To: design team
From: engineering manager
Subject: Kick-off, six-axis handling arm with panel gripper on a bridge stand

We supply machine builders, who put our units into their own lines. Several now want a large handling arm that arrives as one tested unit: arm, stand and a gripper for furniture panels. They bolt it down, plug it in and often change the gripper for their own tool. Plan for 300 a year. It is a mid-priced product: cost matters, but a stopped line costs the customer more.

Needs:
- Payload 166 kg at the tool flange, gripper included, at 3 m reach from the swivel axis to the flange.
- Tool flange to ISO 9409-1-125-6-M10.
- Stations on every side, so the swivel covers a full turn.
- At least 100°/s on the three main axes and 150°/s on the wrist axes.
- Repeatability 0.3 mm.
- Arm's mounting face 1.1 to 1.5 m above the floor, to work over conveyors and into racks.
- Floor area within 2.7 x 1.3 m. The stand may be anchored.
- Customers store trays under the arm: leave an opening 1.6 m wide and 0.8 m high on at least one long side, above a sill of no more than 0.2 m.
- Whole unit no heavier than 3.2 t.
- Supply 400 V three-phase, 7.5 kVA averaged over a cycle, and air at 6 bar.
- Two-shift duty in a dusty wood-working hall, 5 to 40 °C, IP54.

The gripper takes melamine-faced panels of 820 x 320 x 18 mm, about 3.5 kg. The rack leaves only a strip 85 mm deep free along one long edge. A panel must not drop when the air fails.

Fitters must be able to change the wrist on site without opening the rest of the arm. The drive cabinet, fence and floor anchors belong to the customer's line. Processes and suppliers are open.

## Design

**What the load asks of each axis**

The worst pose is the arm stretched out level. The load is 166 × 9.81 = 1,630 N. With the links' own weight, I estimate 10,400 N m at the shoulder (J2) and 4,400 at the elbow (J3). The swivel (J1) carries no weight torque, only inertia: 166 × 3.2² = 1,700 kg m² for the load alone.

The links are 330 mm from swivel to shoulder, 1,160 to the elbow, then 1,480 along and 215 up to the wrist centre, and 240 to the flange. J2 stops at 80° forward, where the flange reaches 3.2 m.

**Holding up the shoulder**

A 5.5 kW servo gives 35 N m. Through 201:1 at 80% that is 5,600 N m, about half of what J2 needs. A counterweight 0.6 m behind the shoulder would have to supply the other 4,800 N m with 4,800 / (9.81 × 0.6) = 820 kg, two thirds of the arm's own mass. A gas spring does it with 18 kg. Its rod is pinned 275 mm from the shoulder axis, and at 80° forward its 26.9 kN acts on a 254 mm lever: 6,850 N m. The drive then holds 3,550.

The price is paid with the arm folded, empty and forward. Its weight asks only about 2,300 N m, so the drive holds 4,550 the other way. Gas that is 40 K warmer pushes 14% harder and brings that to 5,500 of the drive's 5,600, too close for an estimate. The charge must come down before release; full reach has torque to spare for it.

The spring lies inside the lower arm, clear of the cables. That makes the arm a hollow funnel, wide at the shoulder where the spring swings. It is ductile iron: its weight lies close to the shoulder, and the core gives the hollow shape in one pour.

**Where the wrist motors go**

Each wrist motor weighs 13 kg. With those of J5 and J6 at the wrist, J3 would carry 26 × 9.81 × 1.48 = 380 N m more, out of the 500 it has to spare. So all three sit behind the elbow and drive through concentric shafts: a 60 mm tube for J4, a 38 mm tube for J5 and an 18 mm bar for J6.

Beyond the elbow, weight counts most, so the elbow housing, forearm, extension and bend housing are A356-T6 castings. The forearm's thinnest stretch is 164 mm outside and 144 inside, a section modulus of 176 cm³. Even J3's full peak of 12,250 N m would raise only 70 MPa there and 80 at the elbow's gusset; sand-cast A356-T6 yields at 165 or more. The wrist body is ductile iron.

**Gearing and speed**

| Axis | Ratio | Rated / peak, N m | Speed |
|---|---|---|---|
| J1 | 163 | 3,100 / 7,800 | 110°/s |
| J2 | 201 | 5,600 / 16,800 | 110°/s |
| J3 | 193 | 4,900 / 12,250 | 115°/s |
| J4 | 110 | 950 / 2,450 | 175°/s |
| J5 | 120 | 950 / 1,960 | 170°/s |
| J6 | 55 | 490 / 1,030 | 260°/s |

J2 and J3 turn their motors fastest, at about 3,700 rpm of the 4,000 allowed. All reducers are bought cycloidal units with their own main bearings, so the joints need little more than machined seats and screws; J5 alone has a further bearing, which props its far cheek. Spur gears are 16MnCr5, hobbed, hardened and ground, and the bought mitre pairs are lapped, for 0.05 mm of play in each mesh.

J4's main bearing has little to spare. The load alone tilts it by 1,630 × 0.80 = 1,300 N m at rest. With the wrist's weight and J3 accelerating, I estimate 3,650 of the 3,920 N m allowed, provided the controller holds J3 to 6 rad/s² with the full load. That leaves 7%, without J2's acceleration: limits for both axes together must be worked out before release.

**A full turn with a hard stop**

A fixed block and a dog both have width, so they would stop J1 short of a full turn. Here the dog throws over a lever on a 16 mm pin, and J1 reaches 180° each way. J2 and J3 have steel bars with rubber buffers. The stops hold a drive's peak torque; a crash at speed bends them, and they are renewed. That they stop the loaded arm isn't shown yet: its energy must be set against what they absorb.

**The stand**

A column under the arm would fill the space that customers want for trays. Four posts of 140 x 8 mm square tube carry a 25 mm deck instead, with two cross beams under the base. Centred, the unit's weight rights it about its long edge with 2,850 × 9.81 × 0.57 = 15.9 kN m. J2's peak and the spring together can put in 23.6, so the stand has to be anchored. One anchor lies under each post, and two more along each long edge. Welding warps the deck, so the base's seats are milled into one plane afterwards.

**Gripping a panel by its edge**

Suction cups would fit the strip, but let go soon after the air fails. A clamp with check valves in its air lines stays shut. Five fixed fingers go under the panel, and a padded jaw closes from above with two cylinders, 750 N at 3 bar. It holds the first 73 mm of the panel. About the finger tips the panel's weight tips with 3 N m, and the jaw resists with 29. The jaw presses 165 mm in front of its cylinders, so two profile rails take that moment, 62 N m each.

**Making 300 a year**

At this volume a pattern and core boxes pay, and a permanent die for castings this large does not. The eight large castings are sand cast with 3 mm of stock on most machined faces. Brackets and flat covers are laser-cut, so a changed cable run costs no tooling. Shafts are turned from 42CrMo4. Motors, reducers, gas spring, bearings, mitre gears, cylinders and rails are bought.

**Cables and hoses**

The harness enters at four plugs on the rear of the base, rises through a tube of 90 mm bore in the J1 axis and twists there between two rubber inserts. Two bundles climb the left of the lower arm to a junction box at the elbow. One hose with air and signals runs along the forearm and takes a turn round the flange.

**Assembly and service**

1. Weld, machine and paint the stand.
2. Pin the empty gas spring into the lower arm, add the J2 reducer, then join the swivel unit and pin the rod.
3. Build the elbow, forearm and wrist as one unit, and screw it to the lower arm.
4. Set the arm on the deck, fit the harness, charge the spring, grease and calibrate, then add the gripper.

The J5 and J6 shafts part in splined sleeves inside the J4 reducer. Sixteen M8 screws at the neck therefore free the whole wrist, once the hose is off the gripper. The spring must be let down before either of its pins is drawn.

**Check against the brief**

- Payload and reach: reach met; payload met at rest only, until J4's bearing is settled. With the load centred at the flange, at full reach and at rest, J2 holds 3,550 of 5,600 N m and J3 4,400 of 4,900. The flange reaches 3.2 m; measured to the wrist centre it is 2.97 m.
- Speeds: met, 110°/s or more on the main axes and 170 or more on the wrist.
- Full turn: met, 180° each way.
- Repeatability: to be tested.
- Mounting height: met, 1.28 m.
- Floor area: met, 2.44 x 1.14 m over the floor plate; the supply cables lie beside it.
- Opening: met on the side away from the supply cables, 1.8 m wide at its narrowest up to 1.0 m above the floor, over a sill of 0.17 m.
- Mass: met, 2.85 t by estimate.
- Tool flange: met, six M10 and a 10 mm pin hole on a 125 mm circle, round an 80 mm recess.
- Supply: met for 400 V and 6 bar air; the average power is to be tested.
- IP54 and two-shift duty at 5 to 40 °C: to be tested, once the lives of reducers and gear bearings are calculated.
- Panel strip: met, 73 mm. Holding without air: the check valves do it; their leakage is to be tested. They sit at the valve, so a burst tube beyond it still drops the panel; they must move to the cylinders.
- Wrist change: met at the neck.
- Cost: not costed.

Weak spots still open:
- J5 and J6 are rated a fifth above their reducers' life rating. A load at the flange asks only 390 N m of J5 at rest, but heavy tools far off the flange will shorten its life. A load chart must keep both within that rating.
- A load centred well ahead of the flange needs gentler J3 acceleration, for the J4 bearing's sake. At 0.3 m ahead and full reach it also uses up J3's spare torque: 1,630 × 0.3 = 490 N m. The chart must limit this too.
- The bearings of J6's cross shafts sit only 19 mm apart between centres. At J6's peak torque the inner one carries about 6 kN, close to its static limit. They must move apart, or J6's peak come down.
- The hose has no guide on the wrist and can catch; one must be added.
- The wrist gears are coupled, so the controller must turn the J5 and J6 motors whenever J4 rolls, and J6's when J5 bends.

design.py (build123d, millimetres) builds the pieces and their assembly, and ends with product, the parts list, where each made piece names the folder of its shop programs. Part 1 of 6:

FILE: design.py
"""Six-axis handling arm, 166 kg at 3 m reach, with a panel gripper, on a bridge stand.

Each link has its own frame: X forward or along the link, Y to the robot's left, Z up or across.
Round pieces lie along their own Z.
"""

import functools
import math
from typing import NamedTuple

from build123d import *


# ---------------------------------------------------------------- axes and pose
SWIVEL_X = 40  # J1 on the deck
SHOULDER = (330, 690)  # J2: out from J1, up from the base face
ARM_LENGTH = 1160  # J2 to J3
FOREARM_RISE = 215  # J3 to the forearm's axis
FOREARM_LENGTH = 1480  # J3 to the wrist centre, along the forearm
FLANGE_X = 240  # wrist centre to the tool face
SWIVEL, ARM_ELEVATION, FOREARM_DIP, ROLL, BEND, TWIST = 26, 49.5, 74.5, -161, 75, -111
# J2 counts from upright, and J3 from square to the lower arm, as far as the harness lets it; from the level, the forearm covers 350 degrees. The stops lie so far beyond.
J2_RANGE, J3_RANGE, OVERRUN = (-60, 80), (-130, 80), 3

# ---------------------------------------------------------------- shop sizes
STOCK = 3  # machining stock on castings
DRAFT, CORE_DRAFT = 1.5, 1  # in the mould, and in a core box
LEAD_IN = 0.5
RAMP = (1.2, 2.1)  # the 30 degree lead-in that an O-ring passes: its width and depth
SLIP = 0.04  # comes off a sliding shaft
TIGHT = 0.04  # goes on a pressed shaft
SNUG, SMALL_SNUG = 0.015, 0.01  # a bearing ring's interference, on its shaft (k5, m5) or off its seat (M7); the second for bores to 20
# Off each tooth's thickness. Spur flanks are ground after hardening and the mitre pairs lapped, so that a mesh has 0.05 of play: about 1 arcmin at J6, and 0.4 at J5.
BACKLASH = 0.025
TRACK = 0.1  # a lip seal's track is ground so much under its nominal size (h11)
PITCH = {3: 0.5, 4: 0.7, 5: 0.8, 6: 1, 8: 1.25, 10: 1.5, 12: 1.75, 16: 2, 20: 2.5}
TAP_DRILL = {3: 2.5, 4: 3.3, 5: 4.2, 6: 5, 8: 6.8, 10: 8.5, 12: 10.2, 16: 14, 20: 17.5}
CLEAR = {3: 3.4, 4: 4.5, 5: 5.5, 6: 6.6, 8: 9, 10: 11, 12: 13.5, 16: 17.5, 20: 22}
HEAD = {3: 5.5, 4: 7, 5: 8.5, 6: 10, 8: 13, 10: 16, 12: 18, 16: 24, 20: 30}
SOCKET = {3: 2.5, 4: 3, 5: 4, 6: 5, 8: 6, 10: 8, 12: 10, 16: 14, 20: 17}
SINK = {5: 10, 6: 11, 8: 15, 10: 18, 12: 20, 16: 26}
# DIN 6885 keys by shaft: width, height, depth in the shaft, length (low form on the tubes)
KEYS = {15: (5, 5, 3, 22), 16: (5, 5, 3, 16), 20: (6, 6, 3.5, 22), 22: (6, 6, 3.5, 18), 32: (10, 6, 3, 28), 55: (10, 6, 3, 18)}
# DIN 471 circlips by shaft: groove diameter, thickness, outside diameter
CIRCLIPS = {15: (14.3, 1, 18.5), 20: (19, 1.2, 23.5), 29: (27.6, 1.5, 34), 32: (30.3, 1.5, 38), 55: (52, 2, 64)}
# DIN 472 circlips by bore: groove diameter, thickness, inside diameter
BORE_CLIPS = {42: (44.5, 1.75, 36.5), 62: (65, 2, 54)}
BEARINGS = {"6002": (15, 32, 9), "6007": (35, 62, 14), "6204": (20, 47, 14), "6806": (30, 42, 7), "6811": (55, 72, 9), "6814": (70, 90, 10), "6816": (80, 100, 10), "6824": (120, 150, 16),
            "6901": (12, 24, 6), "6906": (30, 47, 9), "6911": (55, 80, 13)}
SHIM_T = 1  # nominal; each is picked from a set in steps of 0.02: a thicker mitre or cover shim, or a thinner sleeve shim, closes its mitre pair
END_FLOAT = 0.2  # of a shaft between two bearings that each take thrust one way
FLANGE_DOWEL, WASHER_T = 6, 1.6
# A pin beside a pilot or a round dowel only clocks its piece, and is relieved toward the other fit. By size: the width of its lands, its shank's interference and its head's play
RELIEVED_PINS = {6: (1.2, 0.035, SLIP), 8: (1.6, TIGHT, SLIP), 16: (5, TIGHT, 0)}


def piloted(d):
    """A pilot that enters a bore of that size; its play grows with it."""
    return d - round(0.03 + d / 1500, 2)


def ring(pcd, count, first=0.0, centre=(0, 0)):
    return polar(pcd, [first + 360 * k / count for k in range(count)], centre)


def polar(pcd, angles, centre=(0, 0)):
    return [(centre[0] + pcd / 2 * math.cos(math.radians(a)), centre[1] + pcd / 2 * math.sin(math.radians(a))) for a in angles]


def both(*points):
    """The points and their mirror images across the first coordinate's axis."""
    return [(a, side * b) for a, b in points for side in (1, -1)]


def pair(*points):
    """The points and their mirror images across the second coordinate's axis."""
    return [(side * a, b) for a, b in points for side in (1, -1)]


def tangent(radius, angle, centre=(0, 0)):
    """The screws of a stop bar that lies across that radius."""
    return [tuple(Vector(centre) + Vector(radius, along).rotate(Axis.Z, angle))[:2] for along, _ in STOP_BAR_SCREWS]


def moved(points, centre):
    return [(centre[0] + a, centre[1] + b) for a, b in points]


class Round(NamedTuple):
    """A turned shape along Z from start: steps (diameter, the z where the step ends), outside and inside; diameter 0 is solid."""
    start: float
    outside: tuple
    inside: tuple = ()

    @property
    def end(self):
        return self.outside[-1][1]


class Gear(NamedTuple):
    """Spur teeth from z0 to z1 on a turned blank, keyed in the bore from key[1] to key[2]."""
    module: float
    teeth: int
    z0: float
    z1: float
    blank: Round
    key: tuple = ()


class Spline(NamedTuple):
    """An involute spline: hobbed on the shaft, and broached right through a hub or sleeve that is bored first."""
    module: float
    teeth: int
    bore: float

    @property
    def relief(self):
        return self.module * (self.teeth - 2.6)


class Plate(NamedTuple):
    """A flat piece: thickness, corners (x, y, radius) anticlockwise, holes (diameter, points), windows."""
    t: float
    corners: tuple
    holes: tuple = ()
    windows: tuple = ()


class Angle(NamedTuple):
    """A bent bracket. The foot lies on z = 0 from x0 to x1 and reaches along +Y; the upright's outer face is y = 0, and its corners (x, z, radius) run from x1 over the top to x0."""
    t: float
    x0: float
    x1: float
    foot: float
    upright: tuple
    foot_holes: tuple
    upright_holes: tuple = ()


class Motor(NamedTuple):
    """An AC servo with its flange face at z = 0 and its shaft toward -Z."""
    square: float
    flange: float
    pilot: float
    pcd: float
    screw: int
    shaft: int
    shoulder: float
    tip: float
    end_screw: int
    stator: float
    brake: float
    encoder: float


class Reducer(NamedTuple):
    """A cycloidal reducer with its output face at z = 0 and its body toward +Z."""
    length: float
    body: float
    case: tuple  # z from, z to
    flange: tuple  # diameter, z from, z to
    case_screws: tuple  # thread, points
    carrier: float
    spigot: float
    bore: float
    carrier_screws: tuple  # (thread, points), ...
    ratio: float


def box_corners(x0, x1, y0, y1, r=0):
    return ((x0, y0, r), (x1, y0, r), (x1, y1, r), (x0, y1, r))


def tip(module, teeth):
    return module * (teeth + 2)


# ---------------------------------------------------------------- stand
STAND_LENGTH, STAND_WIDTH, DECK_Z = 2280, 890, 1280
TUBE, TUBE_WALL, TUBE_CORNER = 140, 8, 12
DECK_T, FLOOR_T, FOOT_T = 25, 30, 25
DECK_SEAT_D, DECK_SKIM, DECK_CLAMPS = 62, 2, both((SWIVEL_X, 295), (SWIVEL_X - 390, 172))  # seats for the base's pads are milled into one plane after welding
POST_X, POST_Y = (STAND_LENGTH - TUBE) / 2, (STAND_WIDTH - TUBE) / 2
POSTS = both((POST_X, POST_Y), (-POST_X, POST_Y))
POST_Z = FLOOR_T + FOOT_T
BEAM_Z = DECK_Z - DECK_T - TUBE / 2
RUNG_Z = (BEAM_Z, 765, 338)
BEARER_X = (SWIVEL_X - 280, SWIVEL_X + 280)  # cross beams under the base
POST_LENGTH, BEAM_LENGTH, RUNG_LENGTH, TIE_LENGTH = DECK_Z - DECK_T - POST_Z, STAND_LENGTH - 2 * TUBE, STAND_WIDTH - 2 * TUBE, 1700
FOOT_BOLTS = both((100, 100), (-100, 100))
JACK_BOLTS = both((104, 45))  # they only lift a loose foot while it is shimmed; in use it lies flat, and the foot bolts clamp it
FLOOR_BOLTS = [p for post in POSTS for p in moved(FOOT_BOLTS, post)]
# for the floor's M24 anchors; one lies under each post and takes its uplift, with its nut inside the foot
ANCHORS, ANCHOR_D, ANCHOR_ROOM = POSTS + both((300, 500), (-300, 500)), 26, 70
FLOOR_PLATE = Plate(FLOOR_T, box_corners(-1220, 1220, -570, 570, 10))
FOOT = Plate(FOOT_T, box_corners(-125, 125, -125, 125, 6), ((ANCHOR_ROOM, [(0, 0)]),))
FOOT_RIB, SHORT_RIB = (Plate(12, ((0, 0, 0), (48, 0, 0), (48, 20, 0), (top, height, 0), (0, height, 0))) for top, height in ((8, 280), (18, 210)))
CORNER_GUSSET = Plate(12, ((0, 0, 0), (0, -205, 0), (10, -205, 0), (175, -10, 0), (175, 0, 0)))
DECK = Plate(DECK_T, box_corners(-STAND_LENGTH / 2, STAND_LENGTH / 2, -STAND_WIDTH / 2, STAND_WIDTH / 2, TUBE_CORNER))

# ---------------------------------------------------------------- motors and reducers
# The motors have the short, keyed and tapped shafts that their makers offer for robots.
BIG_MOTOR = Motor(176, 20, 114.3, 200, 12, 32, 30, 66, 10, 220, 275, 320)
SMALL_MOTOR = Motor(130, 14, 110, 145, 8, 22, 12, 34, 8, 155, 195, 225)
J3_CLUSTERS = (0, 120, 240)
J1_REDUCER = Reducer(125, 353, (6, 125), (444, 36, 110), (12, ring(410, 16, 1.25)), 310, 160, 150, ((16, ring(260, 12, 15)),), -35.6)
J2_REDUCER = Reducer(170, 353, (12, 140), (395, 35, 75), (12, ring(372, 20, 9)), 290, BIG_MOTOR.pilot, 52, ((16, ring(260, 12)),), -201)
J3_REDUCER = Reducer(137.5, 284, (10, 106), (325, 36, 66), (12, ring(304, 24, 7.5)), 253, 80, 52,
                     ((12, polar(210, [c + 11 * (k - 2.5) for c in J3_CLUSTERS for k in range(6)])), (16, polar(144, [c + k for c in J3_CLUSTERS for k in (-12, 12)]))), 192.75)
J4_REDUCER = Reducer(88, 199, (8, 88), (244, 8, 76), (10, ring(222, 12, 15)), 184, 110, 73, ((10, ring(164, 12, 15)),), 36.75)
J5_REDUCER = Reducer(72, 160, (5, 62), (189, 40, 55), (8, ring(175, 16, 11.25)), 140, 72, 52, ((12, polar(104, (20, 100, 140, 220, 260, 340))),), -41)
J6_REDUCER = Reducer(64, 136, (4, 50), (159, 12, 28), (6, ring(148, 16, 11.25)), 118, 50, 24, ((8, ring(96, 12, 15)),), 41)
SPIGOT = 4  # length of the pilots on motors and carriers
SCALLOP_Z = 80  # the J1 case screws bear here, in scallops
J4_CASE_STEPS = ((228, 26), (244, 42), (240, 45))  # its seal ring is stepped down, and a seam runs round the case: diameter, and the z where each ends
J5_HEAD_Z = 60  # the J5 carrier screws bear here, in counterbores

# The controller brakes each axis inside its range. The stops hold a drive's peak torque; a crash at speed bends them, and they are then renewed.
# Stop bars with buffers meet a few degrees past each end of J2 and J3: radius and angle of each
STOP_BAR, STOP_BAR_SCREWS, STOP_BAR_SINK, BUFFER_T = (90, 30, 45), [(-30, 0), (0, 0), (30, 0)], 13, 8
J2_STOPS, J3_DOG, J3_STOPS = ((238, 269.5), (238, 292.5)), (180, 65), ((183, 271), (183, 349))

# At an axis' zero a pin drops through two reamed holes, one on each side of the joint
ZERO_PIN, WRIST_ZERO_PIN = 10, 6
J1_ZERO, J4_ZERO, J5_ZERO, J6_ZERO = (240, -115), (101, 0), (-94, 0), polar(148, [67.5])[0]
J2_ZERO, J3_ZERO = polar(456, (240, 150)), polar(352, (45, 135))  # from the axis: in the link that carries the joint, and in the one that turns
FOREARM_DOWEL, J4_CASE_DOWEL, NECK_DOWEL = (0, -102), (111, 0), (0, 60)  # they clock the flanges
GAUGE_SCREWS = pair((7, 0))
GAUGE_PLATE = Plate(3, box_corners(-17, 17, -7, 7, 2), ((CLEAR[4], GAUGE_SCREWS),))  # covers a seat for the wrist's calibration gauges

# ---------------------------------------------------------------- base
FOOT_Z, BASE_FOOT_TOP, BASE_TOP, NECK_TOP = 6, 27, 178, 222
DRUM_D, NECK_D, BASE_WALL = 500, 446, 15
BOX_BACK, BOX_HALF, NOSE_FRONT, NOSE_HALF = -528, 255, 440, 150
J1_FACE, J1_UNDER = 190, 160  # both faces of the wall that carries the J1 carrier
BOLT_SEAT, EYE_SEAT = 34, 50
BOX_CEILING, EARTH_AT = BASE_TOP - BASE_WALL - 1, (-400, 178)  # the earth screw, on a bare spot inside
BASE_BOLTS = both((215, 283), (-215, 292), (345, 205), (-345, 292))
BASE_JACKS = both((60, 295), (-60, 295))  # levelling screw holes
BASE_DOWELS = [(130, 285), (-130, -285)]  # the second is relieved toward the first, and only clocks the base
BASE_EYES = both((275, 240), (-283, 292))
DECK_BOLTS, DECK_DOWELS = ([(SWIVEL_X - x, -y) for x, y in points] for points in (BASE_BOLTS, BASE_DOWELS))
BASE_OUTLINE = ((BOX_BACK, -BOX_HALF - 4, 6), (-420, -BOX_HALF - 4, -20), (-370, -325, 25), (295, -325, 40), (NOSE_FRONT + 5, -190, 40),
                (NOSE_FRONT + 5, 190, 40), (295, 325, 40), (-370, 325, 25), (-420, BOX_HALF + 4, -20), (BOX_BACK, BOX_HALF + 4, 6))
PANEL_SCREWS = [(y, z) for y in (-238, -120, 0, 120, 238) for z in (16, 164)] + pair((238, 90))
HOODS = [(178, 92), (103, 92), (20, 92), (-62, 92)]
HOOD_SCREWS, HOOD_WINDOW = both((16, 51.5), (-16, 51.5)), (17.5, 41)  # bulkhead housing size 16B: holes 103 x 32, cut-out 82 x 35
BATTERY_AT = (-172, 88)
BATTERY_SCREWS = moved(both((33, 54), (-33, 54)), BATTERY_AT)
BOARD_SIZE, BOARD_T, BOARD_HOLES, BOARD_PLUG = (50, 90), 1.6, both((21, 41), (-21, 41)), 17
# the board lies in a sealed cup, with its cell toward the cover; z counts outward from the panel
CUP_X, CUP_Y, CUP_WALL, CUP_FLANGE, CUP_FLOOR, BOARD_Z, CUP_POST = 27, 47, 2, 4, -44, -26, 12
GASKET, GASKET_SEAT = Plate(1.5, box_corners(-32, 32, -51, 51, 6), (), (box_corners(-CUP_X, CUP_X, -CUP_Y, CUP_Y, 2),)), 1.2  # squeezed by 20%
CELL_HOLDER, CELL_HOLDER_HOLES = (-11, 19), ((0, -10.4), (0, -27.4))  # a holder for a 2/3 A cell
# the panel's ends are folded round the connector box: their inner face, their span in Z and where they end in X
PANEL_T, PANEL_HALF, PANEL_Z, WING_Z, WING_END, WING_SCREWS = 4, BOX_HALF + 0.1, (6, 174), (30, 174), -495, [(-508, 45), (-508, 150)]
PANEL = Plate(PANEL_T, box_corners(PANEL_T - PANEL_HALF, PANEL_HALF - PANEL_T, *PANEL_Z), ((CLEAR[6], PANEL_SCREWS),),
              (*(box_corners(y - HOOD_WINDOW[0], y + HOOD_WINDOW[0], z - HOOD_WINDOW[1], z + HOOD_WINDOW[1], 3) for y, z in HOODS),
               box_corners(BATTERY_AT[0] - 30, BATTERY_AT[0] + 30, BATTERY_AT[1] - 50, BATTERY_AT[1] + 50, 3)))
# foam, squeezed by a third, shuts the wiring room behind the panel and against the deck
BOX_OPENING = box_corners(-222, 222, 30, 150, 12)
PANEL_GASKET, PANEL_IN = Plate(3, box_corners(-248, 248, 7, 173, 4), PANEL.holes, (BOX_OPENING,)), BOX_BACK - 2
BASE_SEAL = ((-523, -253, 15), (150, -253, 40), (310, -150, 40), (438, -150, 15), (438, 150, 15), (310, 150, 40), (150, 253, 40), (-523, 253, 15))
BASE_SEAL_SIZE = (10, 6)
# J1's old grease leaves through a gallery in a rib under the carrier: its x and z, and its ends along Y
DRAIN_AT, DRAIN_Y = (-63, 152), (24, BOX_HALF)
BATTERY_COVER = Plate(2, box_corners(-40, 40, -61, 61, 4), ((CLEAR[4], moved(BATTERY_SCREWS, (-BATTERY_AT[0], -BATTERY_AT[1]))),))
NAME_PLATE_AT, NAME_PLATE_SCREWS = (-436, 118), both((40, 33), (-40, 33))
NAME_PLATE = Plate(1, box_corners(-46, 46, -39, 39, 3), ((CLEAR[3], NAME_PLATE_SCREWS),))
AIR_AT, AIR_SCREWS = (-425, 85), both((0, 48))
AIR_BRACKET_AT, AIR_BRACKET_SCREWS = (140, -283), pair((20, 22))
STOP_AT, STOP_PIVOT, STOP_SWING, STOP_SCREWS = (-286, 0), 21, 45, both((23.5, 42), (-23.5, 42))  # the J1 stop swings, so that J1 reaches 180 degrees each way
STOP_LEVER_T, STOP_LEVER_R, STOP_PIN, STOP_SET_SCREW = 20, 16, 16, (23.5, 0)
STOP_HEAD = (24, 58)  # from the pin to the near and the far flanks of the lever's square head
NOSE_POST_AT = (330, -95)
CABLE_TUBE_D, CABLE_TUBE_SEAT = 100, J1_FACE - SPIGOT - 2
CABLE_TUBE = Round(J1_UNDER, ((CABLE_TUBE_D + 0.1, CABLE_TUBE_SEAT), (102, 376), (CABLE_TUBE_D, 394)), ((90, 394),))
TRUNK_D, POWER_D, SIGNAL_D, AIR_D = 22, 14, 8, 10  # a trunk is loose cores in a braided sleeve, and bends as they do
# x, y and diameter of what rises through the cable tube: power and encoder of J1 and of J2, both trunks, and the air
RISERS = ((-27, -10, POWER_D), (-8, -14, SIGNAL_D), (-14, -30, POWER_D), (4, -32, SIGNAL_D), (-16, 18, TRUNK_D), (16, 18, TRUNK_D), (24, -8, AIR_D))
# One rubber insert grips them in a clamp under the base's stop pad, and one in the turret, over the tube's rim. They twist over the 550 mm between, past a bush in the tube's foot
INSERT_D, INSERT_T, STOP_PAD_UNDER, HARNESS_CLAMP_HOLES = 90, 25, BASE_TOP - 40, pair((57, 0))

# ---------------------------------------------------------------- turret
TABLE_UNDER, TABLE_BOTTOM, TABLE_TOP, TABLE_LEFT = J1_FACE + J1_REDUCER.flange[2], 308, 362, 395
TABLE_OUTLINE = ((-335, -30, 20), (-270, -190, 150), (-110, -324, 80), (110, -324, 120), (303, -115, 60), (338, 300, 30), (290, TABLE_LEFT - 5, 30),
                 (-130, TABLE_LEFT - 5, 60), (-285, 170, 200), (-335, 30, 20))
TABLE_POCKET = ((-30, 262, 16), (140, 240, 16), (255, 95, 16), (290, 130, 16), (290, 315, 20), (-30, 335, 20))  # lightens the table from below
TABLE_PADS = (165, -85)  # fork pocket mounts on the left edge
HUB_TOP, J1_MOTOR_Z, J1_MOTOR_SEAT = 392, 400, 160
WEB_RIGHT, WEB_LEFT, WEB_POCKET, WEB_RING, RING_RIGHT = -72, 14, -52, 236, -92
J2_MOTOR_Y, J2_FACE, J2_RECESS = -95, -55, 432
WEB_OUTLINE = ((-300, 340, 3), (300, 340, 3), (455, 450, -60), (560, 520, 25), (560, 650, 3), (330, 800, 3), (150, 838, 3), (38, 838, 14), (28, 806, -14), (-130, 735, 330), (-292, 520, 330))
WEB_POCKET_OUTLINE = ((-262, 392, 25), (95, 392, 25), (95, 790, 62), (-105, 700, 290), (-256, 505, 290))
WEB_RELIEF = ((114, 396, 14), (335, 396, 14), (388, 438, 10), (258, 438, -30), (114, 545, 14))  # cores out the foot of the web from the right
SLING_EYE, LOCK_HOLE = (96, 800), (528, 530)  # for transport
SPRING_Y, ROD_PIN = 225, (391, 422)
LUGS = ((162, 194), (256, 288))
LUG_R, PIN_D, PIN_LENGTH, PIN_SCREWS = 55, 40, 126, ring(54, 3, 90)
LUG_CIRCLES = ((300, 340, 20), (335, 334, 22), (*ROD_PIN, LUG_R))
PIN = Round(-PIN_LENGTH, ((PIN_D - SLIP, 0), (68, 8)))
J1_MODULE, J1_TEETH = 2.5, (110, 24)
J1_MOTOR_AT = polar(J1_MODULE * sum(J1_TEETH), [-100])[0]
J1_WHEEL_Z, J1_BEARING_Z, J1_WHEEL_SCREWS = 332, 362, ring(142, 8)
# The centre gear is shut in between two bearings, one on a shoulder of the carrier and one under a shoulder of the turret; each shoulder is relieved, and touches one ring only.
# Both are pressed onto the gear on the bench, and their outer rings slide into H7 seats.
J1_LOW_BEARING_Z, J1_ABUTMENT, J1_RELIEF = J1_FACE + 38, 128, (141, 1.5)
J1_SHOULDER_Z = J1_BEARING_Z + 16 + END_FLOAT
J1_WHEEL = Gear(J1_MODULE, J1_TEETH[0], 0, 26, Round(0, ((tip(J1_MODULE, J1_TEETH[0]), 26),), ((J1_ABUTMENT, 12), (200, 26))))
J1_PINION = Gear(J1_MODULE, J1_TEETH[1], -70, -40, Round(-70, ((tip(J1_MODULE, J1_TEETH[1]), -40), (50, -BIG_MOTOR.shoulder)), ((32, -BIG_MOTOR.shoulder),)), (32, -70, -30))
J1_INPUT = Round(J1_LOW_BEARING_Z, ((120 + SNUG, J1_LOW_BEARING_Z + 16), (J1_ABUTMENT, J1_LOW_BEARING_Z + 19), (J1_REDUCER.bore - 3, 316), (160, J1_WHEEL_Z), (piloted(J1_ABUTMENT), J1_BEARING_Z),
                                    (120 + SNUG, J1_BEARING_Z + 16)), ((106, J1_BEARING_Z + 16),))
J1_SEAL, J1_SEAL_TOP = (CABLE_TUBE_D, 125, 10), HUB_TOP - 1
HARNESS_COLLAR, COLLAR_ROOM = (136, 424), (108, HUB_TOP + 5)  # diameter and top: the collar roofs the cable tube's rim and the seal, and holds the upper insert
COLLAR_OUTLINE = ((-71, WEB_POCKET - 8, 5), (71, WEB_POCKET - 8, 5), (HARNESS_COLLAR[0] / 2, HARNESS_COLLAR[0] / 2, 64), (-HARNESS_COLLAR[0] / 2, HARNESS_COLLAR[0] / 2, 64))
DOG_AT, DOG_SCREWS, DOG_DROP, DOG_DOWEL = (-STOP_AT[0], 0), both((0, 42)), 63, 12
J1_GREASE_AT, J2_GREASE_AT = pair((75, 100)), (0, 99)  # inlets
J2_STOP_HOLES, J2_STOP_SEAT = [p for stop in J2_STOPS for p in tangent(*stop, SHOULDER)], WEB_RIGHT + 2  # the bars are screwed on through the web, from the right
GUIDE_AT, GUIDE_D, GUIDE_WALL, GUIDE_LENGTH, GUIDE_SCREWS = (182, 345), 80, 3, 200, pair((115, 0))
GUIDE_FOOT = Plate(4, box_corners(-128, 128, -22, 22, 6), ((CLEAR[8], GUIDE_SCREWS),))
FOOT_HOLES = ((CLEAR[8], pair((20, 22))),)
GUARD = Angle(4, -50, 50, 38, ((50, 105, 4), (-50, 105, 4)), FOOT_HOLES)
POST_CLAMP_Z = 90
CLAMP_HOLES = pair((36, 0))
HARNESS_POST = Angle(4, -45, 45, 38, ((45, 150, 6), (-45, 150, 6)), FOOT_HOLES, ((CLEAR[6], [(0, POST_CLAMP_Z + z) for z, _ in CLAMP_HOLES]),))
SMALL_POST = Angle(4, -35, 35, 38, ((35, 100, 30), (-35, 100, 4)), FOOT_HOLES, ((14, [(0, 45), (0, 75)]),))
TABLE_BRACKETS = [((0, TABLE_LEFT - 10), 180), ((-60, 240), 180), ((-215, 165), 240)]  # the guard and the two harness posts: place and heading
PLUG_BRACKET_Y, PLUG_BRACKET_SCREWS = 16, [(55, 620), (-105, 620)]
FEED_RIB, FEED_RIB_ENDS = (30, 16), (108, -188)  # behind the bracket a rib feeds each boss from the pocket's rim as it freezes: width and height, and the x where each ends
PLUG_BRACKET = Plate(3, ((-165, 590, 4), (110, 590, 4), (110, 655, 4), (55, 655, 0), (55, 690, 4), (-45, 690, 4), (-45, 662, 0), (-85, 662, 0), (-85, 700, 4), (-165, 700, 20)),
                     ((CLEAR[8], PLUG_BRACKET_SCREWS), (6, [(-35, 680), (45, 680), (-150, 680), (-95, 690)])))
MOTOR_BRACKET_SCREWS, TIE_X, TIE_Z = [(-172, 600), (-172, 520)], (-185, -158), (756, 816)
MOTOR_BRACKET = Plate(4, ((-195, 500, 6), (-148, 500, 6), (-148, 825, 6), (-195, 825, 6), (-195, 640, -6), (-345, 640, -6), (-345, 705, 6), (-388, 705, 6), (-388, 585, 6), (-195, 585, -6)),
                      ((CLEAR[8], MOTOR_BRACKET_SCREWS), (7, [*((x, z) for x in TIE_X for z in TIE_Z), (-376, 692), (-376, 660)])))

# ---------------------------------------------------------------- lower arm
ARM_LEFT, ARM_PARTING, ARM_WALL, ARM_EDGE = 300, 252, 11, 34
HUB_FACE, HUB_SEAT, HUB_LEFT, HUB_D = J2_FACE + J2_REDUCER.flange[2], 36, 138, 424
# rows: x, front z, rear z, right y, radius of the right corners
ARM_ROWS = ((-300, -292, 246, 26, 110), (-150, -292, 246, 26, 110), (0, -290, 245, 28, 110), (150, -277, 242, 40, 105), (300, -216, 234, 72, 90), (450, -154, 225, 114, 72),
            (600, -110, 214, 150, 56), (750, -90, 201, 167, 46), (900, -93, 184, 192, 38), (1030, -118, 162, 234, 14), (1150, -143, 143, 241, 8))
ROOM_END = 1015  # the hollow ends here; its core is borne through a hole in the right wall
J3_FACE, BOSS_D, DISH_FLOOR, DISH_D = 236, 304, 270, 236
MOUTH = ((ARM_LEFT + 20, 0), (200, -75), (130, -118), (10, -70))  # y, and the x where the slanted mouth meets the rear wall
MOUTH_FRONT = 150
RIM_WALL, RIM_WIDTH = 26, 36  # the thick rim round the mouth
ARM_ROOT = (12, 12, 12, 12, 6, 1, 0, 0, 0, 0, 0)  # by row: the right wall thickens toward the hub
HUB_RIBS, HUB_RIB_T = (-48, -16, 16, 48), 18  # they tie the hub's whole height to the funnel, under the gas spring
HUB_RIB = ((190, 20, 0), (480, 20, 0), (480, HUB_LEFT - 8, 0), (190, HUB_LEFT - 8, 0))
ARM_PAD = box_corners(135, 195, 150, 236, 8)  # squares off the rear edge
SPRING_PIN, SPRING_PIN_SEAT, SPRING_EYE = (760, 75), 285, 56
STOP_LUG, STOP_LUG_HOLES, DOG_SEAT = (1255, 204), tangent(*J3_DOG, (ARM_LENGTH, 0)), 226
HUB_DOG = ((-36, 229, 20), (30, 208, 20))  # meets the rear J2 buffer
HUB_PLUGS = [(-118, 70), (-130, -40)]
ZERO_LUG = (96, 122)  # along Y
WINDOW = box_corners(158, 232, -45, 10, 8)
WINDOW_SCREWS = [(115, 105), (150, -85), (262, -85), (215, 105)]
WINDOW_COVER = Plate(2, ((135, -98, 8), (275, -98, 8), (228, 118, 8), (98, 118, 8)), ((CLEAR[5], WINDOW_SCREWS),), (WINDOW,))
BUNDLE_D = 48
ARM_CLAMPS = [(310, 32), (370, -48), (835, 30), (835, 124)]
CLAMP_PLATE_T = 3
ARM_CLAMP_SCREWS = [(x, z + dz) for x, z in ARM_CLAMPS for dz, _ in CLAMP_HOLES]
LOWER_CLAMP_PLATE = Plate(CLAMP_PLATE_T, ((315, -102, 4), (450, -90, 4), (450, -2, 4), (335, -2, 0), (335, 82, 4), (248, 82, 4), (265, -18, 4), (315, -18, 0)), ((CLEAR[6], ARM_CLAMP_SCREWS[:4]),))
UPPER_CLAMP_PLATE = Plate(CLAMP_PLATE_T, ((722, 5, 4), (858, -18, 4), (858, 170, 4), (722, 170, 4)), ((CLEAR[6], ARM_CLAMP_SCREWS[4:]),))
SPRING_D, SPRING_BODY, SPRING_ROD, SPRING_PISTON, SPRING_FLOOR = 90, 745, 45, 330, 64  # hollow from its floor on: 3 litres of gas, of which the rod displaces 0.34 at 80 degrees forward

# ---------------------------------------------------------------- elbow and forearm
AXIS = (0, FOREARM_RISE)
J3_MOTOR_Y, J3_SEAT, RING_D, ELBOW_PARTING = 66, J3_FACE - J3_REDUCER.flange[2], 380, 110
RING_BACK, RING_FACE, CHEEK_FACE, RING_FLOOR, RING_STEP = 83, J3_SEAT - 12, J3_SEAT - 4, 96, 124
RING_HOLES, RING_STOP_HOLES = polar(348, (-45, 175, 205, 235)), [tangent(*stop) for stop in J3_STOPS]
J3_GREASE_AT, CASE_GREASE_AT, CASE_TOP = polar(224, (-90, 0)), (75, -68), 358
CASE_DRAIN_AT, CASE_RIGHT = (75, 293), -135
CASE_BACK, CASE_FRONT, CASE_SHOULDER, CASE_FLOOR, PLATE_T = 35, 142, 126, 108, 22
PLATE_BACK = CASE_BACK - PLATE_T
WRIST_MODULE, WHEEL_TEETH, PINION_TEETH, J6_TEETH = 2, 78, 26, (32, 24)
PINION_RADIUS = WRIST_MODULE * (WHEEL_TEETH + PINION_TEETH) / 2
J4_MOTOR_AT, J5_MOTOR_AT = polar(2 * PINION_RADIUS, (49, 131), AXIS)
J6_MOTOR_AT = (0, FOREARM_RISE - WRIST_MODULE * sum(J6_TEETH) / 2)
WRIST_MOTORS = [J4_MOTOR_AT, J5_MOTOR_AT, J6_MOTOR_AT]
CASE_CIRCLES = ((-44, 120, 24), (44, 118, 24), (*AXIS, 114), (104, 250, 32), (110, 337, 26), (-110, 332, 26), (-104, 250, 32), (*AXIS, 114))
# One cheek carries the case. It runs out tangent to the ring, in front and, as a gusset beside the wrist motors, behind: its outline in X and Z, and in Y and Z
# J3's peak torque raises under 80 MPa at the gusset's root, and holding the rated load 28.
ELBOW_CHEEK = ((0, 0, RING_D / 2), (130, 326, 10), (50, 326, 10), (12, 298, -28))
CHEEK_PROFILE = ((0, -210, 0), (RING_FACE, -210, 0), (RING_FACE, 30, -60), (CHEEK_FACE + 1, 70, 60), (CHEEK_FACE + 1, 276, 60), (130, 340, 0), (0, 340, 0))
CHEEK_POCKET, CHEEK_POCKET_FLOOR = ((76, 182, 22), (118, 146, 14), (96, 262, 16), (78, 262, 16)), ELBOW_PARTING + 2  # cores out its middle, where it is least stressed
CHEEK_ROOT = ((30, 94, 6), (J3_MOTOR_Y + 2, 93, -5), (J3_MOTOR_Y + 2, 80, 8), (RING_BACK + 8, 50, 0), (RING_BACK + 8, 290, 0), (30, 290, 6))  # fills the angle between case and ring
MOTOR_ROOM, GUSSET_FILLET, CASE_PAD = 8, 15, 2  # how far the cheek is hollowed round the case's rear face, with what fillet, and how far that face is milled round
PLATE_SCREWS = pair((99, 190), (68, 343), (22, 115), (118, 294))  # those under the motors lie inside their O-rings
PLATE_DOWELS = [(0, 326), (-72, 141)]  # the first, between the J4 and J5 pinions, is round, and the second relieved
CASE_EARS, EAR_FACE = pair((60, 376)), 122
EAR = ((130, 97.5, 390.5), (ELBOW_PARTING, 97, 391), (-75, 101, 387))  # a flange across the case carries the bracket: y, its rear face and its top
J6_PLANE, J5_PLANE, J4_PLANE, FACE_WIDTH = 40, 62, 86, 18
J6_BEARING_X, J5_BEARING_X, J4_BEARING_X, NEEDLE_X = CASE_BACK - 9, 93, 114, 854
# three lip seals shut the gear case toward the forearm: the housing on the J4 shaft, that on the J5 shaft's sleeve, and the J5 shaft on the J6 shaft
CASE_SEALS, CASE_SEAL_X = ((60, 80, 7), (32, 42, 7), (18, 24, 3)), (J4_BEARING_X + 14.5, J4_PLANE - 4, J5_PLANE - 3)
BEARING_PLATE_SCREWS = pair((42, 0))
BEARING_PLATE = Plate(3, box_corners(-49, 49, -20, 20, 8), ((CLEAR[4], BEARING_PLATE_SCREWS), (28, [(0, 0)])))  # shuts the J6 shaft's bearing in the motor plate
FOREARM_SCREWS, FOREARM_FLANGE, FOREARM_PILOT, FOREARM_SEAT = ring(204, 12, 15), 168, 120, 840
J4_FACE = 956
J4_SEAT = J4_FACE - J4_REDUCER.flange[2]
FOREARM_OUTSIDE = ((113, CASE_FRONT - SPIGOT - STOCK), (114, FOREARM_FLANGE + 1), (92, FOREARM_FLANGE + 5), (86, 230), (80, 330), (85, 350), (84, 420), (82, 760), (85, 800), (92, 825), (100, FOREARM_SEAT - 5),
                   (124, FOREARM_SEAT - 1), (124, J4_SEAT + STOCK))
# a wall on each side of the J4 reducer carries a bearing and a lip seal for its input gear, and shuts its grease in
J4_WALLS, J4_SEALS = (856, 972), ((70, 85, 8), (55, 68, 8))
FOREARM_INSIDE = ((46, 160), (75, 200), (67, 330), (73, 420), (72, 770), (76, 812), (39, 830), (39, J4_WALLS[0]), (J4_REDUCER.body / 2 - STOCK, J4_WALLS[0]))
HOSE_D, HOSE_BOSSES, HOSE_SEAT, HOSE_CLAMP_HOLES = 26, (375, 720), 92, pair((24, 0))
ELBOW_BRACKET_Y, ELBOW_BRACKET_TOP, ELBOW_CABLE_HOLES = 143, 440, [(30, y) for y in (106, 70, 34)]
GROMMET_D = 31
ELBOW_BOX_SCREWS = [(x, z) for x in (15, 55) for z in (60, 96)]
ELBOW_BRACKET = Angle(4, 0, 77, ELBOW_BRACKET_Y + 78, ((77, 16, 0), (105, 16, 4), (105, 94, -6), (160, 94, 4), (160, 120, 8), (115, 170, 8), (0, 170, 8)),
                      ((CLEAR[8], [(ELBOW_BRACKET_TOP - z, ELBOW_BRACKET_Y - y) for y, z in CASE_EARS]), (GROMMET_D, ELBOW_CABLE_HOLES)), ((CLEAR[5], ELBOW_BOX_SCREWS),))

# A stay under the box's screws reaches across the lower arm's plane, and grips a bundle on each of its faces, outside the sweep of the arm's lug
STAY_X, STAY_CLAMP, STAY_LEAN = 10, (302, 169), 30  # its place on the elbow; the clamps' z, how far they stand out from the bracket, and their slant
STAY_CLAMP_HOLES = polar(2 * CLAMP_HOLES[0][0], (90 - STAY_LEAN, 270 - STAY_LEAN), STAY_CLAMP)
ELBOW_STAY = Angle(4, 365, ELBOW_BRACKET_TOP, 68, ((ELBOW_BRACKET_TOP, 30, 20), (346, 206, 10), (315, 220, 10), (266, 132, 10), (365, 30, -20)),
                   ((CLEAR[5], [(ELBOW_BRACKET_TOP - x, EAR_FACE + ELBOW_BRACKET.t - z - STAY_X) for x, z in ELBOW_BOX_SCREWS]),), ((CLEAR[6], STAY_CLAMP_HOLES),))

NECK_END, NECK_FLANGE, NECK_FLANGE_D, NECK_SCREWS = -192, -180, 136, ring(120, 16, 11.25)
EXTENSION_END, EXTENSION_SEAT = FOREARM_LENGTH + NECK_END, J4_FACE + 26
EXTENSION_OUTSIDE = ((108, J4_FACE - STOCK), (109, EXTENSION_SEAT + 1), (71, EXTENSION_SEAT + 6), (66, 1010), (62, 1060), (61, 1120), (64, 1175), (71, 1220), (75, 1250), (74, 1268), (69, EXTENSION_END + STOCK))
EXTENSION_INSIDE = ((J4_REDUCER.spigot / 2 - STOCK, J4_WALLS[1] - STOCK), (31, J4_WALLS[1] - STOCK), (31, 996), (51, 1012), (50, 1170), (44, 1250))
EXTENSION_GAUGES = ((-110, J4_FACE + 14), (-76, 1260))  # x and z of each seat
J4_INLET, J4_OUTLET = (108, J4_FACE + 11), (-123, J4_WALLS[0] + 5)  # y and z of each grease plug
BARREL_D, BARREL_HALF, CHEEK_INNER, SLEEVE_PILOT, TRUNNION_PILOT, WRIST_FLOOR = 146, 55, 59, 100, 52, -38
MITRE_MODULE, MITRE_TEETH = 2, (33, 20)
BIG_MITRE_SEAT, SMALL_MITRE_SEAT = (48, 80), (15, 40)  # from the apex
BIG_MITRE_BEARING, SMALL_MITRE_BEARING = (41, 50), (29, 38)  # on their hubs; the first small gear's lies inside the first large gear
CROSS_TEETH = 54
CROSS_X = WRIST_MODULE * CROSS_TEETH
CROSS_BEARINGS, CROSS_GEAR, OBLONG_FLOOR, OBLONG_FACE = (55, 74), (88, 114), -85, -122
RETAINER_SCREWS = ring(56, 3)
RETAINER = Plate(2, tuple((x, y, 6) for x, y in ring(70, 6)), ((CLEAR[4], RETAINER_SCREWS), (42, [(0, 0)])))  # holds a bearing against a mitre gear's thrust
OBLONG = ((0, 0, 85), (CROSS_X, 0, 75))
OBLONG_SCREWS = polar(155, (105, 155, 205, 255)) + polar(135, (-75, -25, 25, 75), (CROSS_X, 0)) + both((52, 73))
OBLONG_PLUGS, ROUND_COVER_PLUG = both((CROSS_X / 2, 45)), (55, 0)
CHEEK_D, J5_SEAT = 216, BARREL_HALF + J5_REDUCER.flange[1]
J6_FACE = FLANGE_X - 16
J6_SEAT = J6_FACE - J6_REDUCER.flange[2]
NOSE = ((0, 76), (8, 76), (36, 104), (66, 146), (68, 158), (77, 175), (81, 182), (82, J6_SEAT + STOCK), (0, J6_SEAT + STOCK))
NOSE_PLUGS = [(0, 46), (0, -46)]
FIXTURE_HOLES = ring(122, 3, 60)  # the bend housing is screwed down by these for boring, and they are then plugged
BEND_GAUGES = (("-X", -86, (-84, 0)), ("+Y", J5_SEAT - 2, (168, 0)))
# The J5 reducer's main bearings locate the bend housing and take its tilt. The trunnion's bearing only props the far cheek: it is pressed onto the trunnion on the bench, and floats in an H7 seat.
TRUNNION_SCREWS, TRUNNION_BEARING = ring(66, 6, 30), 70
# lip seals shut the cross wheels' room on the trunnion, behind its bearing, and the mitre gears' room on the J5 stub
TRUNNION_SEAL, STUB_SEAL = (80, 100, 7), (38, 56, 10)
TRUNNION = Round(49, ((piloted(TRUNNION_PILOT), BARREL_HALF), (TRUNNION_SEAL[0] - TRACK, TRUNNION_BEARING - 1), (80 + SNUG, TRUNNION_BEARING + 10), (86, CROSS_GEAR[0])), ((44, CROSS_BEARINGS[0]), (47 - SNUG, CROSS_GEAR[0])))
SLEEVE_BEARINGS, SLEEVE_LANDS, SLEEVE_SCREWS = (-BIG_MITRE_SEAT[1] - 28, -BIG_MITRE_SEAT[1] - 14), (80, 74), ring(90, 6)
SLEEVE_SHIM = Plate(SHIM_T, tuple((x, y, 20) for x, y in ring(SLEEVE_PILOT, 12)), ((CLEAR[4], SLEEVE_SCREWS), (SLEEVE_LANDS[0] + 0.4, [(0, 0)])))
COVER_BEARING = BARREL_HALF + J5_REDUCER.length + 2
ROUND_COVER = Round(J5_SEAT + 1, ((218, 136), (206, 143)),
                    ((190, BARREL_HALF + J5_REDUCER.flange[2]), (J5_REDUCER.body + 0.2, 119), (146, COVER_BEARING), (32, COVER_BEARING + 9 + SHIM_T), (0, 143)))
ROUND_COVER_SEAT = 132
OBLONG_COVER_T = 8
# ISO 9409-1-125-6-M10
TOOL_SCREWS, TOOL_DOWEL, TOOL_RECESS = ring(125, 6, 30), (62.5, 0), 80
TOOL_FLANGE = Round(J6_FACE, ((160, FLANGE_X),), ((J6_REDUCER.spigot, J6_FACE + SPIGOT + 1), (0, FLANGE_X - 7), (TOOL_RECESS, FLANGE_X)))  # its web shuts the reducer's grease in


def clipped(d, at, way):
    """The steps of a shaft end of diameter d, rising along Z, with a circlip groove that starts at z = at and runs in that way."""
    groove, width, _ = CIRCLIPS[d]
    low, high = sorted((at, at + way * (width + 0.1)))
    return (d - SLIP, low), (groove, high)


def bore_clipped(d, at, way):
    """The same in a bearing's seat of diameter d."""
    groove, width, _ = BORE_CLIPS[d]
    low, high = sorted((at, at + way * (width + 0.1)))
    return (d - SNUG, low), (groove, high)


def wrist_pinion(teeth, plane):
    """A pinion on a wrist motor's shaft, in the motor's coordinates, with its teeth in that plane of the gear case."""
    z0, z1, seat = PLATE_BACK - plane - FACE_WIDTH, PLATE_BACK - plane, -SMALL_MOTOR.tip - 1
    return Gear(WRIST_MODULE, teeth, z0, z1, Round(z0, ((tip(WRIST_MODULE, teeth), z1), (42, -SMALL_MOTOR.shoulder)), ((32, seat), (22, -SMALL_MOTOR.shoulder))), (22, seat, -SMALL_MOTOR.shoulder))


def wheel(teeth, z0, bore, hub=None):
    z1 = z0 + FACE_WIDTH
    start, steps = (hub[1], ((hub[0], z0),)) if hub else (z0, ())
    return Gear(WRIST_MODULE, teeth, z0, z1, Round(start, (*steps, (tip(WRIST_MODULE, teeth), z1)), ((bore, z1),)), (bore, start, z1))


# The J5 and J6 drives each part in a coupling inside the J4 reducer, so that the wrist comes off at its neck, and its gears are located in the wrist itself.
# A coupling is a sleeve, broached right through; it is bonded on the stub's spline, and slides on the shaft's.
# Needle bearings carry both joints: the J6 shaft runs at 1,800 rpm at most, and would whirl at 3,100.
J5_SPLINE, J6_SPLINE, J5_WHEEL_SPLINE, SPLINE_PLAY = Spline(1, 30, 28.5), Spline(0.6, 22, 12.6), Spline(0.5, 56, 27.2), 2
HOB_ROOM, STUB_HOB_ROOM = 12, 15  # the reliefs in which the hob runs out
NEEDLE_END = NEEDLE_X + 12
J4_SOCKET, SHAFT_SPLINE, STUB_SPLINE = (832, 867), (878, 894), (896, 912)
J5_COUPLING, J6_COUPLING = (Round(SHAFT_SPLINE[0] - HOB_ROOM + SPLINE_PLAY, ((d, STUB_SPLINE[1] + STUB_HOB_ROOM),), ((mouth, SHAFT_SPLINE[0]), (spline.bore, STUB_SPLINE[1]), (mouth, STUB_SPLINE[1] + STUB_HOB_ROOM)))
                            for d, mouth, spline in ((38, 33, J5_SPLINE), (18, 14.8, J6_SPLINE)))
J4_PINION, J5_PINION, J6_PINION = wrist_pinion(PINION_TEETH, J4_PLANE), wrist_pinion(PINION_TEETH, J5_PLANE), wrist_pinion(J6_TEETH[1], J6_PLANE)
J4_WHEEL, J5_WHEEL, J6_WHEEL = wheel(WHEEL_TEETH, J4_PLANE, 55), wheel(WHEEL_TEETH, J5_PLANE, J5_WHEEL_SPLINE.bore)._replace(key=()), wheel(J6_TEETH[0], J6_PLANE, 16)
CROSS_WHEEL = wheel(CROSS_TEETH, CROSS_GEAR[1] - FACE_WIDTH, 20, (27, CROSS_GEAR[0]))  # 10 m/s at J6's top speed
J4_SPACER = Round(J4_PLANE + FACE_WIDTH, ((62, J4_BEARING_X),), ((55.1, J4_BEARING_X),))
J5_SLEEVE = (29, CASE_SEALS[1][0], J5_BEARING_X - J5_PLANE - FACE_WIDTH)  # a needle bearing's inner ring: spacer and seal track in one
J6_SPACER = Round(CASE_BACK, ((20, J6_PLANE),), ((16.1, J6_PLANE),))
J4_SHAFT = Round(J4_PLANE - 5, (*clipped(55, J4_PLANE, -1), (55 - SLIP, J4_BEARING_X - 1), (55 + SNUG, J4_BEARING_X + 13), (60 - TRACK, J4_BEARING_X + 27), (60, J4_SOCKET[0] - 1), (55 - SLIP, NEEDLE_END)),
                 (*bore_clipped(42, J5_BEARING_X, -1), (42 - SNUG, J5_BEARING_X + 7), (40, NEEDLE_X), (42 - TIGHT, NEEDLE_END)))
J5_WHEEL_SEAT_END, STUB_SEAL_X = J5_BEARING_X - 10, SLEEVE_BEARINGS[0] - 2
J5_SHAFT = Round(J5_PLANE - 3.7, (*clipped(29, J5_PLANE, -1), (29 - SLIP, J5_WHEEL_SEAT_END), (J5_WHEEL_SPLINE.relief, J5_BEARING_X - 3), (29 - SLIP, J5_BEARING_X), (30 + SNUG, J5_BEARING_X + 7),
                                  (33, J5_BEARING_X + 11), (38, NEEDLE_X - 6), (35 - SLIP, SHAFT_SPLINE[0] - HOB_ROOM), (J5_SPLINE.relief, SHAFT_SPLINE[0]), (32 - SLIP, SHAFT_SPLINE[1])),
                 ((CASE_SEALS[2][1], J5_PLANE), (20, NEEDLE_X), (21 - TIGHT, NEEDLE_END), (22, SHAFT_SPLINE[1])))
J5_STUB = Round(STUB_SPLINE[0], ((32 - SLIP, STUB_SPLINE[1]), (J5_SPLINE.relief, J5_COUPLING.end), (38, FOREARM_LENGTH + STUB_SEAL_X - 14), (38 - TRACK, FOREARM_LENGTH + SLEEVE_BEARINGS[0]),
                                 (35 + SNUG, FOREARM_LENGTH - BIG_MITRE_SEAT[1]), *clipped(32, FOREARM_LENGTH - BIG_MITRE_SEAT[0], 1), (32 - SLIP, FOREARM_LENGTH - 43)), ((20, FOREARM_LENGTH - 43),))
J6_SHAFT = Round(J6_BEARING_X - 3, (*clipped(15, J6_BEARING_X, -1), (15 + SMALL_SNUG, CASE_BACK + 1), (16 - SLIP, J6_PLANE + FACE_WIDTH), (18 - TRACK, J5_PLANE + 6), (18, NEEDLE_X - 6),
                                    (15 - SLIP, SHAFT_SPLINE[0] - HOB_ROOM), (J6_SPLINE.relief, SHAFT_SPLINE[0]), (tip(*J6_SPLINE[:2]), SHAFT_SPLINE[1])))

J6_STUB = Round(STUB_SPLINE[0], ((tip(*J6_SPLINE[:2]), STUB_SPLINE[1]), (J6_SPLINE.relief, J6_COUPLING.end), (18, FOREARM_LENGTH - SMALL_MITRE_SEAT[1]),
                                 *clipped(15, FOREARM_LENGTH - SMALL_MITRE_SEAT[0], 1), (15 - SLIP, FOREARM_LENGTH - 12)))
J5_WHEEL_SEAT = Gear(*J5_WHEEL_SPLINE[:2], J5_SHAFT.start, J5_WHEEL_SEAT_END, J5_SHAFT)
J5_SHAFT_TEETH, J5_STUB_TEETH = Gear(*J5_SPLINE[:2], *SHAFT_SPLINE, J5_SHAFT), Gear(*J5_SPLINE[:2], *STUB_SPLINE, J5_STUB)
J6_SHAFT_TEETH, J6_STUB_TEETH = Gear(*J6_SPLINE[:2], *SHAFT_SPLINE, J6_SHAFT), Gear(*J6_SPLINE[:2], *STUB_SPLINE, J6_STUB)
SMALL_MITRE_END = (*clipped(15, SMALL_MITRE_SEAT[0], -1), (15 - SLIP, SMALL_MITRE_SEAT[1]))
CROSS_SHAFT = Round(12, (*SMALL_MITRE_END, (19, CROSS_BEARINGS[0] - 1), (20 + SMALL_SNUG, CROSS_BEARINGS[0] + 14), (25, CROSS_BEARINGS[1]), (20 + SMALL_SNUG, CROSS_GEAR[0]),
                         *clipped(20, CROSS_GEAR[1], 1), (20 - SLIP, CROSS_GEAR[1] + 4)))
# each input gear runs in two ball bearings, clear of its carrier's bore
J6_TAIL = J6_FACE - CROSS_X - 20
J4_INPUT = Round(J4_SOCKET[0], ((70 + SNUG, J4_WALLS[0]), (75, J4_WALLS[0] + 8), (70, J4_FACE), (59, J4_WALLS[1]), (55 + SNUG, J4_WALLS[1] + 21)), ((55, J4_SOCKET[1]), (42, J4_WALLS[1] + 21)))
J5_INPUT = Round(43, (*clipped(32, BIG_MITRE_SEAT[0], -1), (32 - SLIP, BIG_MITRE_SEAT[1]), (50, COVER_BEARING - 8), (19, COVER_BEARING), (15 + SMALL_SNUG, COVER_BEARING + 9)))
J6_INPUT = Round(12, (*SMALL_MITRE_END, (22, J6_TAIL - 4), (15, J6_TAIL), (12 + SMALL_SNUG, J6_TAIL + 6)))
# keyseats: shaft diameter, z of the key's middle
BIG_MITRE_KEY, SMALL_MITRE_KEY = sum(BIG_MITRE_SEAT) / 2, sum(SMALL_MITRE_SEAT) / 2
J4_KEYS = ((55, J4_PLANE + 9), (55, J4_SOCKET[0] + 12))
J5_STUB_KEYS = ((32, FOREARM_LENGTH - BIG_MITRE_KEY),)
J6_KEYS, J6_STUB_KEYS = ((16, J6_PLANE + 9),), ((15, FOREARM_LENGTH - SMALL_MITRE_KEY),)
CROSS_KEYS = ((15, SMALL_MITRE_KEY), (20, sum(CROSS_GEAR) / 2))

# ---------------------------------------------------------------- gripper: X from the tool face, Y along the panel's edge
ADAPTER_T, BACK_T, BAR_T, GRIPPER_HALF = 20, 15, 12, 330
ADAPTER = Round(-5, ((piloted(TOOL_RECESS), 0), (160, ADAPTER_T)), ((50, ADAPTER_T),))
BACK_FRONT, BACK_BOTTOM, BACK_TOP, SHELF_FRONT = ADAPTER_T + BACK_T, -90, 110, 130
FINGER_TOP = BACK_BOTTOM - BAR_T
FINGER_Y = (-250, -125, 0, 125, 250)
FINGER_SCREW_X = (60, 110)
SHELF_SCREWS = [(ADAPTER_T + BACK_T / 2, y) for y in (-300, -185, -62, 62, 185, 300)]
CYLINDER_Y, CYLINDER_SCREWS, JAW_SCREWS, JAW_STROKE = (-170, 170), pair((22, 15), (22, 75)), both((0, 28)), 45
JAW_RESERVE = 5  # the pads meet the panel this far before the cylinders' end
CYLINDER_X = BACK_FRONT + 30
BOARD, WORKPIECE_AT, PAD_T = (320, 820, 18), (195, 45), 8
VALVE_Y, VALVE_Z, VALVE_T = 115, (14, 90), 32
VALVE_SCREWS = [(VALVE_Y, 28), (VALVE_Y, 76)]
# The hose ends in a clamp on the back plate; only its air tube and its lead go on, to a push-in fitting and a keyed M12 plug on the valve
HOSE_GRIP, VALVE_PORT_X, VALVE_PORT_Y, VALVE_PORT_Z = (215, 72), ADAPTER_T - 19, VALVE_Y + 26, (63, 81)
HOSE_GRIP_SCREWS = moved([(y, x) for x, y in HOSE_CLAMP_HOLES], HOSE_GRIP)
JAW_UNDER = FINGER_TOP + BOARD[2] + PAD_T
# two size 20 profile rails guide the jaw and take the pads' moment, 62 N m each
RAIL_Y, RAIL_Z, RAIL_SIZE, RAIL_SCREWS, RAIL_SINK = (-86, 86), (-85, 75), (20, 17.5), [(0, z) for z in (-65, -5, 55)], 8.5
CARRIAGE_Z, CARRIAGE_SIZE, CARRIAGE_FACE = -23, (44, 77.5), BACK_FRONT + 30
CARRIAGE_SCREWS = moved(both((16, 18), (-16, 18)), (0, CARRIAGE_Z))
JAW_ANGLE, JAW_ANGLE_SCREWS = (50, 80, 12), both((90, 11))  # foot, upright, wall
JAW_BACK, JAW_ROOT = 54, CARRIAGE_FACE + JAW_ANGLE[0]
TIP_BEVEL, TIP_LAND, FINGER_TIP, JAW_TIP = 20, 5, 268, 265
GUSSET_SCREWS = ((ADAPTER_T + BACK_T / 2, -60), (ADAPTER_T + BACK_T / 2, 10), (SHELF_FRONT - 20, BACK_BOTTOM - BAR_T / 2))
BACK_PLATE = Plate(BACK_T, box_corners(-GRIPPER_HALF, GRIPPER_HALF, BACK_BOTTOM, BACK_TOP), ((CLEAR[10], TOOL_SCREWS), (CLEAR[WRIST_ZERO_PIN], [J6_ZERO]), (50, [(0, 0)])),
                   tuple(box_corners(y - 38, y + 38, z - 29, z + 29, 6) for y, z in pair((266, -2), (266, 68))))
SHELF = Plate(BAR_T, box_corners(ADAPTER_T, SHELF_FRONT, -GRIPPER_HALF, GRIPPER_HALF))
FINGER = Plate(BAR_T, ((40, -15, 3), (215, -15, 0), (FINGER_TIP, -8, 5), (FINGER_TIP, 8, 5), (215, 15, 0), (40, 15, 3)))
GUSSET = Plate(8, ((ADAPTER_T, FINGER_TOP - 2, 0), (SHELF_FRONT, FINGER_TOP - 2, 0), (SHELF_FRONT, BACK_BOTTOM + 8, 0), (BACK_FRONT + 8, 30, 0), (ADAPTER_T, 30, 0)), ((CLEAR[5], GUSSET_SCREWS),),
               (((BACK_FRONT + 6, BACK_BOTTOM + 4, 4), (SHELF_FRONT - 22, BACK_BOTTOM + 4, 4), (BACK_FRONT + 6, 0, 4)),))
JAW = Plate(BAR_T, ((JAW_BACK, FINGER_Y[0] - 15, 4),
                    *(p for y in FINGER_Y for p in ((JAW_ROOT, y - 15, -6), (JAW_TIP, y - 15, 4), (JAW_TIP, y + 15, 4), (JAW_ROOT, y + 15, -6))[y == FINGER_Y[0]:4 - (y == FINGER_Y[-1])]), (JAW_BACK, FINGER_Y[-1] + 15, 4)),
            ((CLEAR[8], [p for y in CYLINDER_Y for p in moved(JAW_SCREWS, (CYLINDER_X, y))]), (CLEAR[8], [p for y in RAIL_Y for p in moved(JAW_ANGLE_SCREWS, (0, y))])))
PAD = Plate(PAD_T, box_corners(140, 264, -14, 14, 4))


# ================================================================ shapes that many pieces use
WAYS = {sign + name: Vector(*(value * (name == other) for other in "XYZ")) for name in "XYZ" for sign, value in (("+", 1), ("-", -1))}
SKETCH = {"X": (Plane.YZ, 1), "Y": (Plane.XZ, -1), "Z": (Plane.XY, 1)}


def seat(way, level, point=(0, 0)):
    """A place whose Z points that way, at that level of the axis; point gives the other two coordinates."""
    origin = list(point)
    origin.insert("XYZ".index(way[1]), level)
    return Plane(origin, x_dir=WAYS["+Y" if way[1] == "X" else "+X"], z_dir=WAYS[way]).location


def across(axis, level):
    """The sketch plane square to an axis, in the other two coordinates."""
    plane, sign = SKETCH[axis]
    return plane.offset(sign * level)


def circles_of(corners):
    """The circles that round the corners (x, y, radius) of an anticlockwise polygon; hollow corners get a negative radius."""
    circles = []
    for before, (x, y, r), after in zip(corners[-1:] + corners[:-1], corners, corners[1:] + corners[:1]):
        a, b = (Vector(p[0] - x, p[1] - y).normalized() for p in (before, after))
        centre = Vector(x, y) + (a + b).normalized() * (abs(r) / math.sin(math.radians(a.get_angle(b)) / 2))
        circles.append((centre.X, centre.Y, math.copysign(r, b.cross(a).Z)))
    return tuple(circles)


def belt(circles, inset=0.0):
    """The face inside a belt that runs anticlockwise round the circles (x, y, radius)."""
    circles = [(Vector(x, y), r - inset) for x, y, r in circles]
    spans = []
    for (a, ra), (b, rb) in zip(circles, circles[1:] + circles[:1]):
        out = (b - a).normalized().rotate(Axis.Z, -math.degrees(math.acos((ra - rb) / (b - a).length)))
        spans.append((a + out * ra, b + out * rb))
    edges = []
    for (_, r), (p, q), (s, t) in zip(circles, spans[-1:] + spans[:-1], spans):
        edges += [Edge.make_tangent_arc(q, q - p, s)] * bool(r) if (s - q).length > 1e-6 else []
        edges.append(Edge.make_line(s, t))
    return Face(Wire(edges))


def outline(corners):
    return belt(circles_of(tuple(corners)))
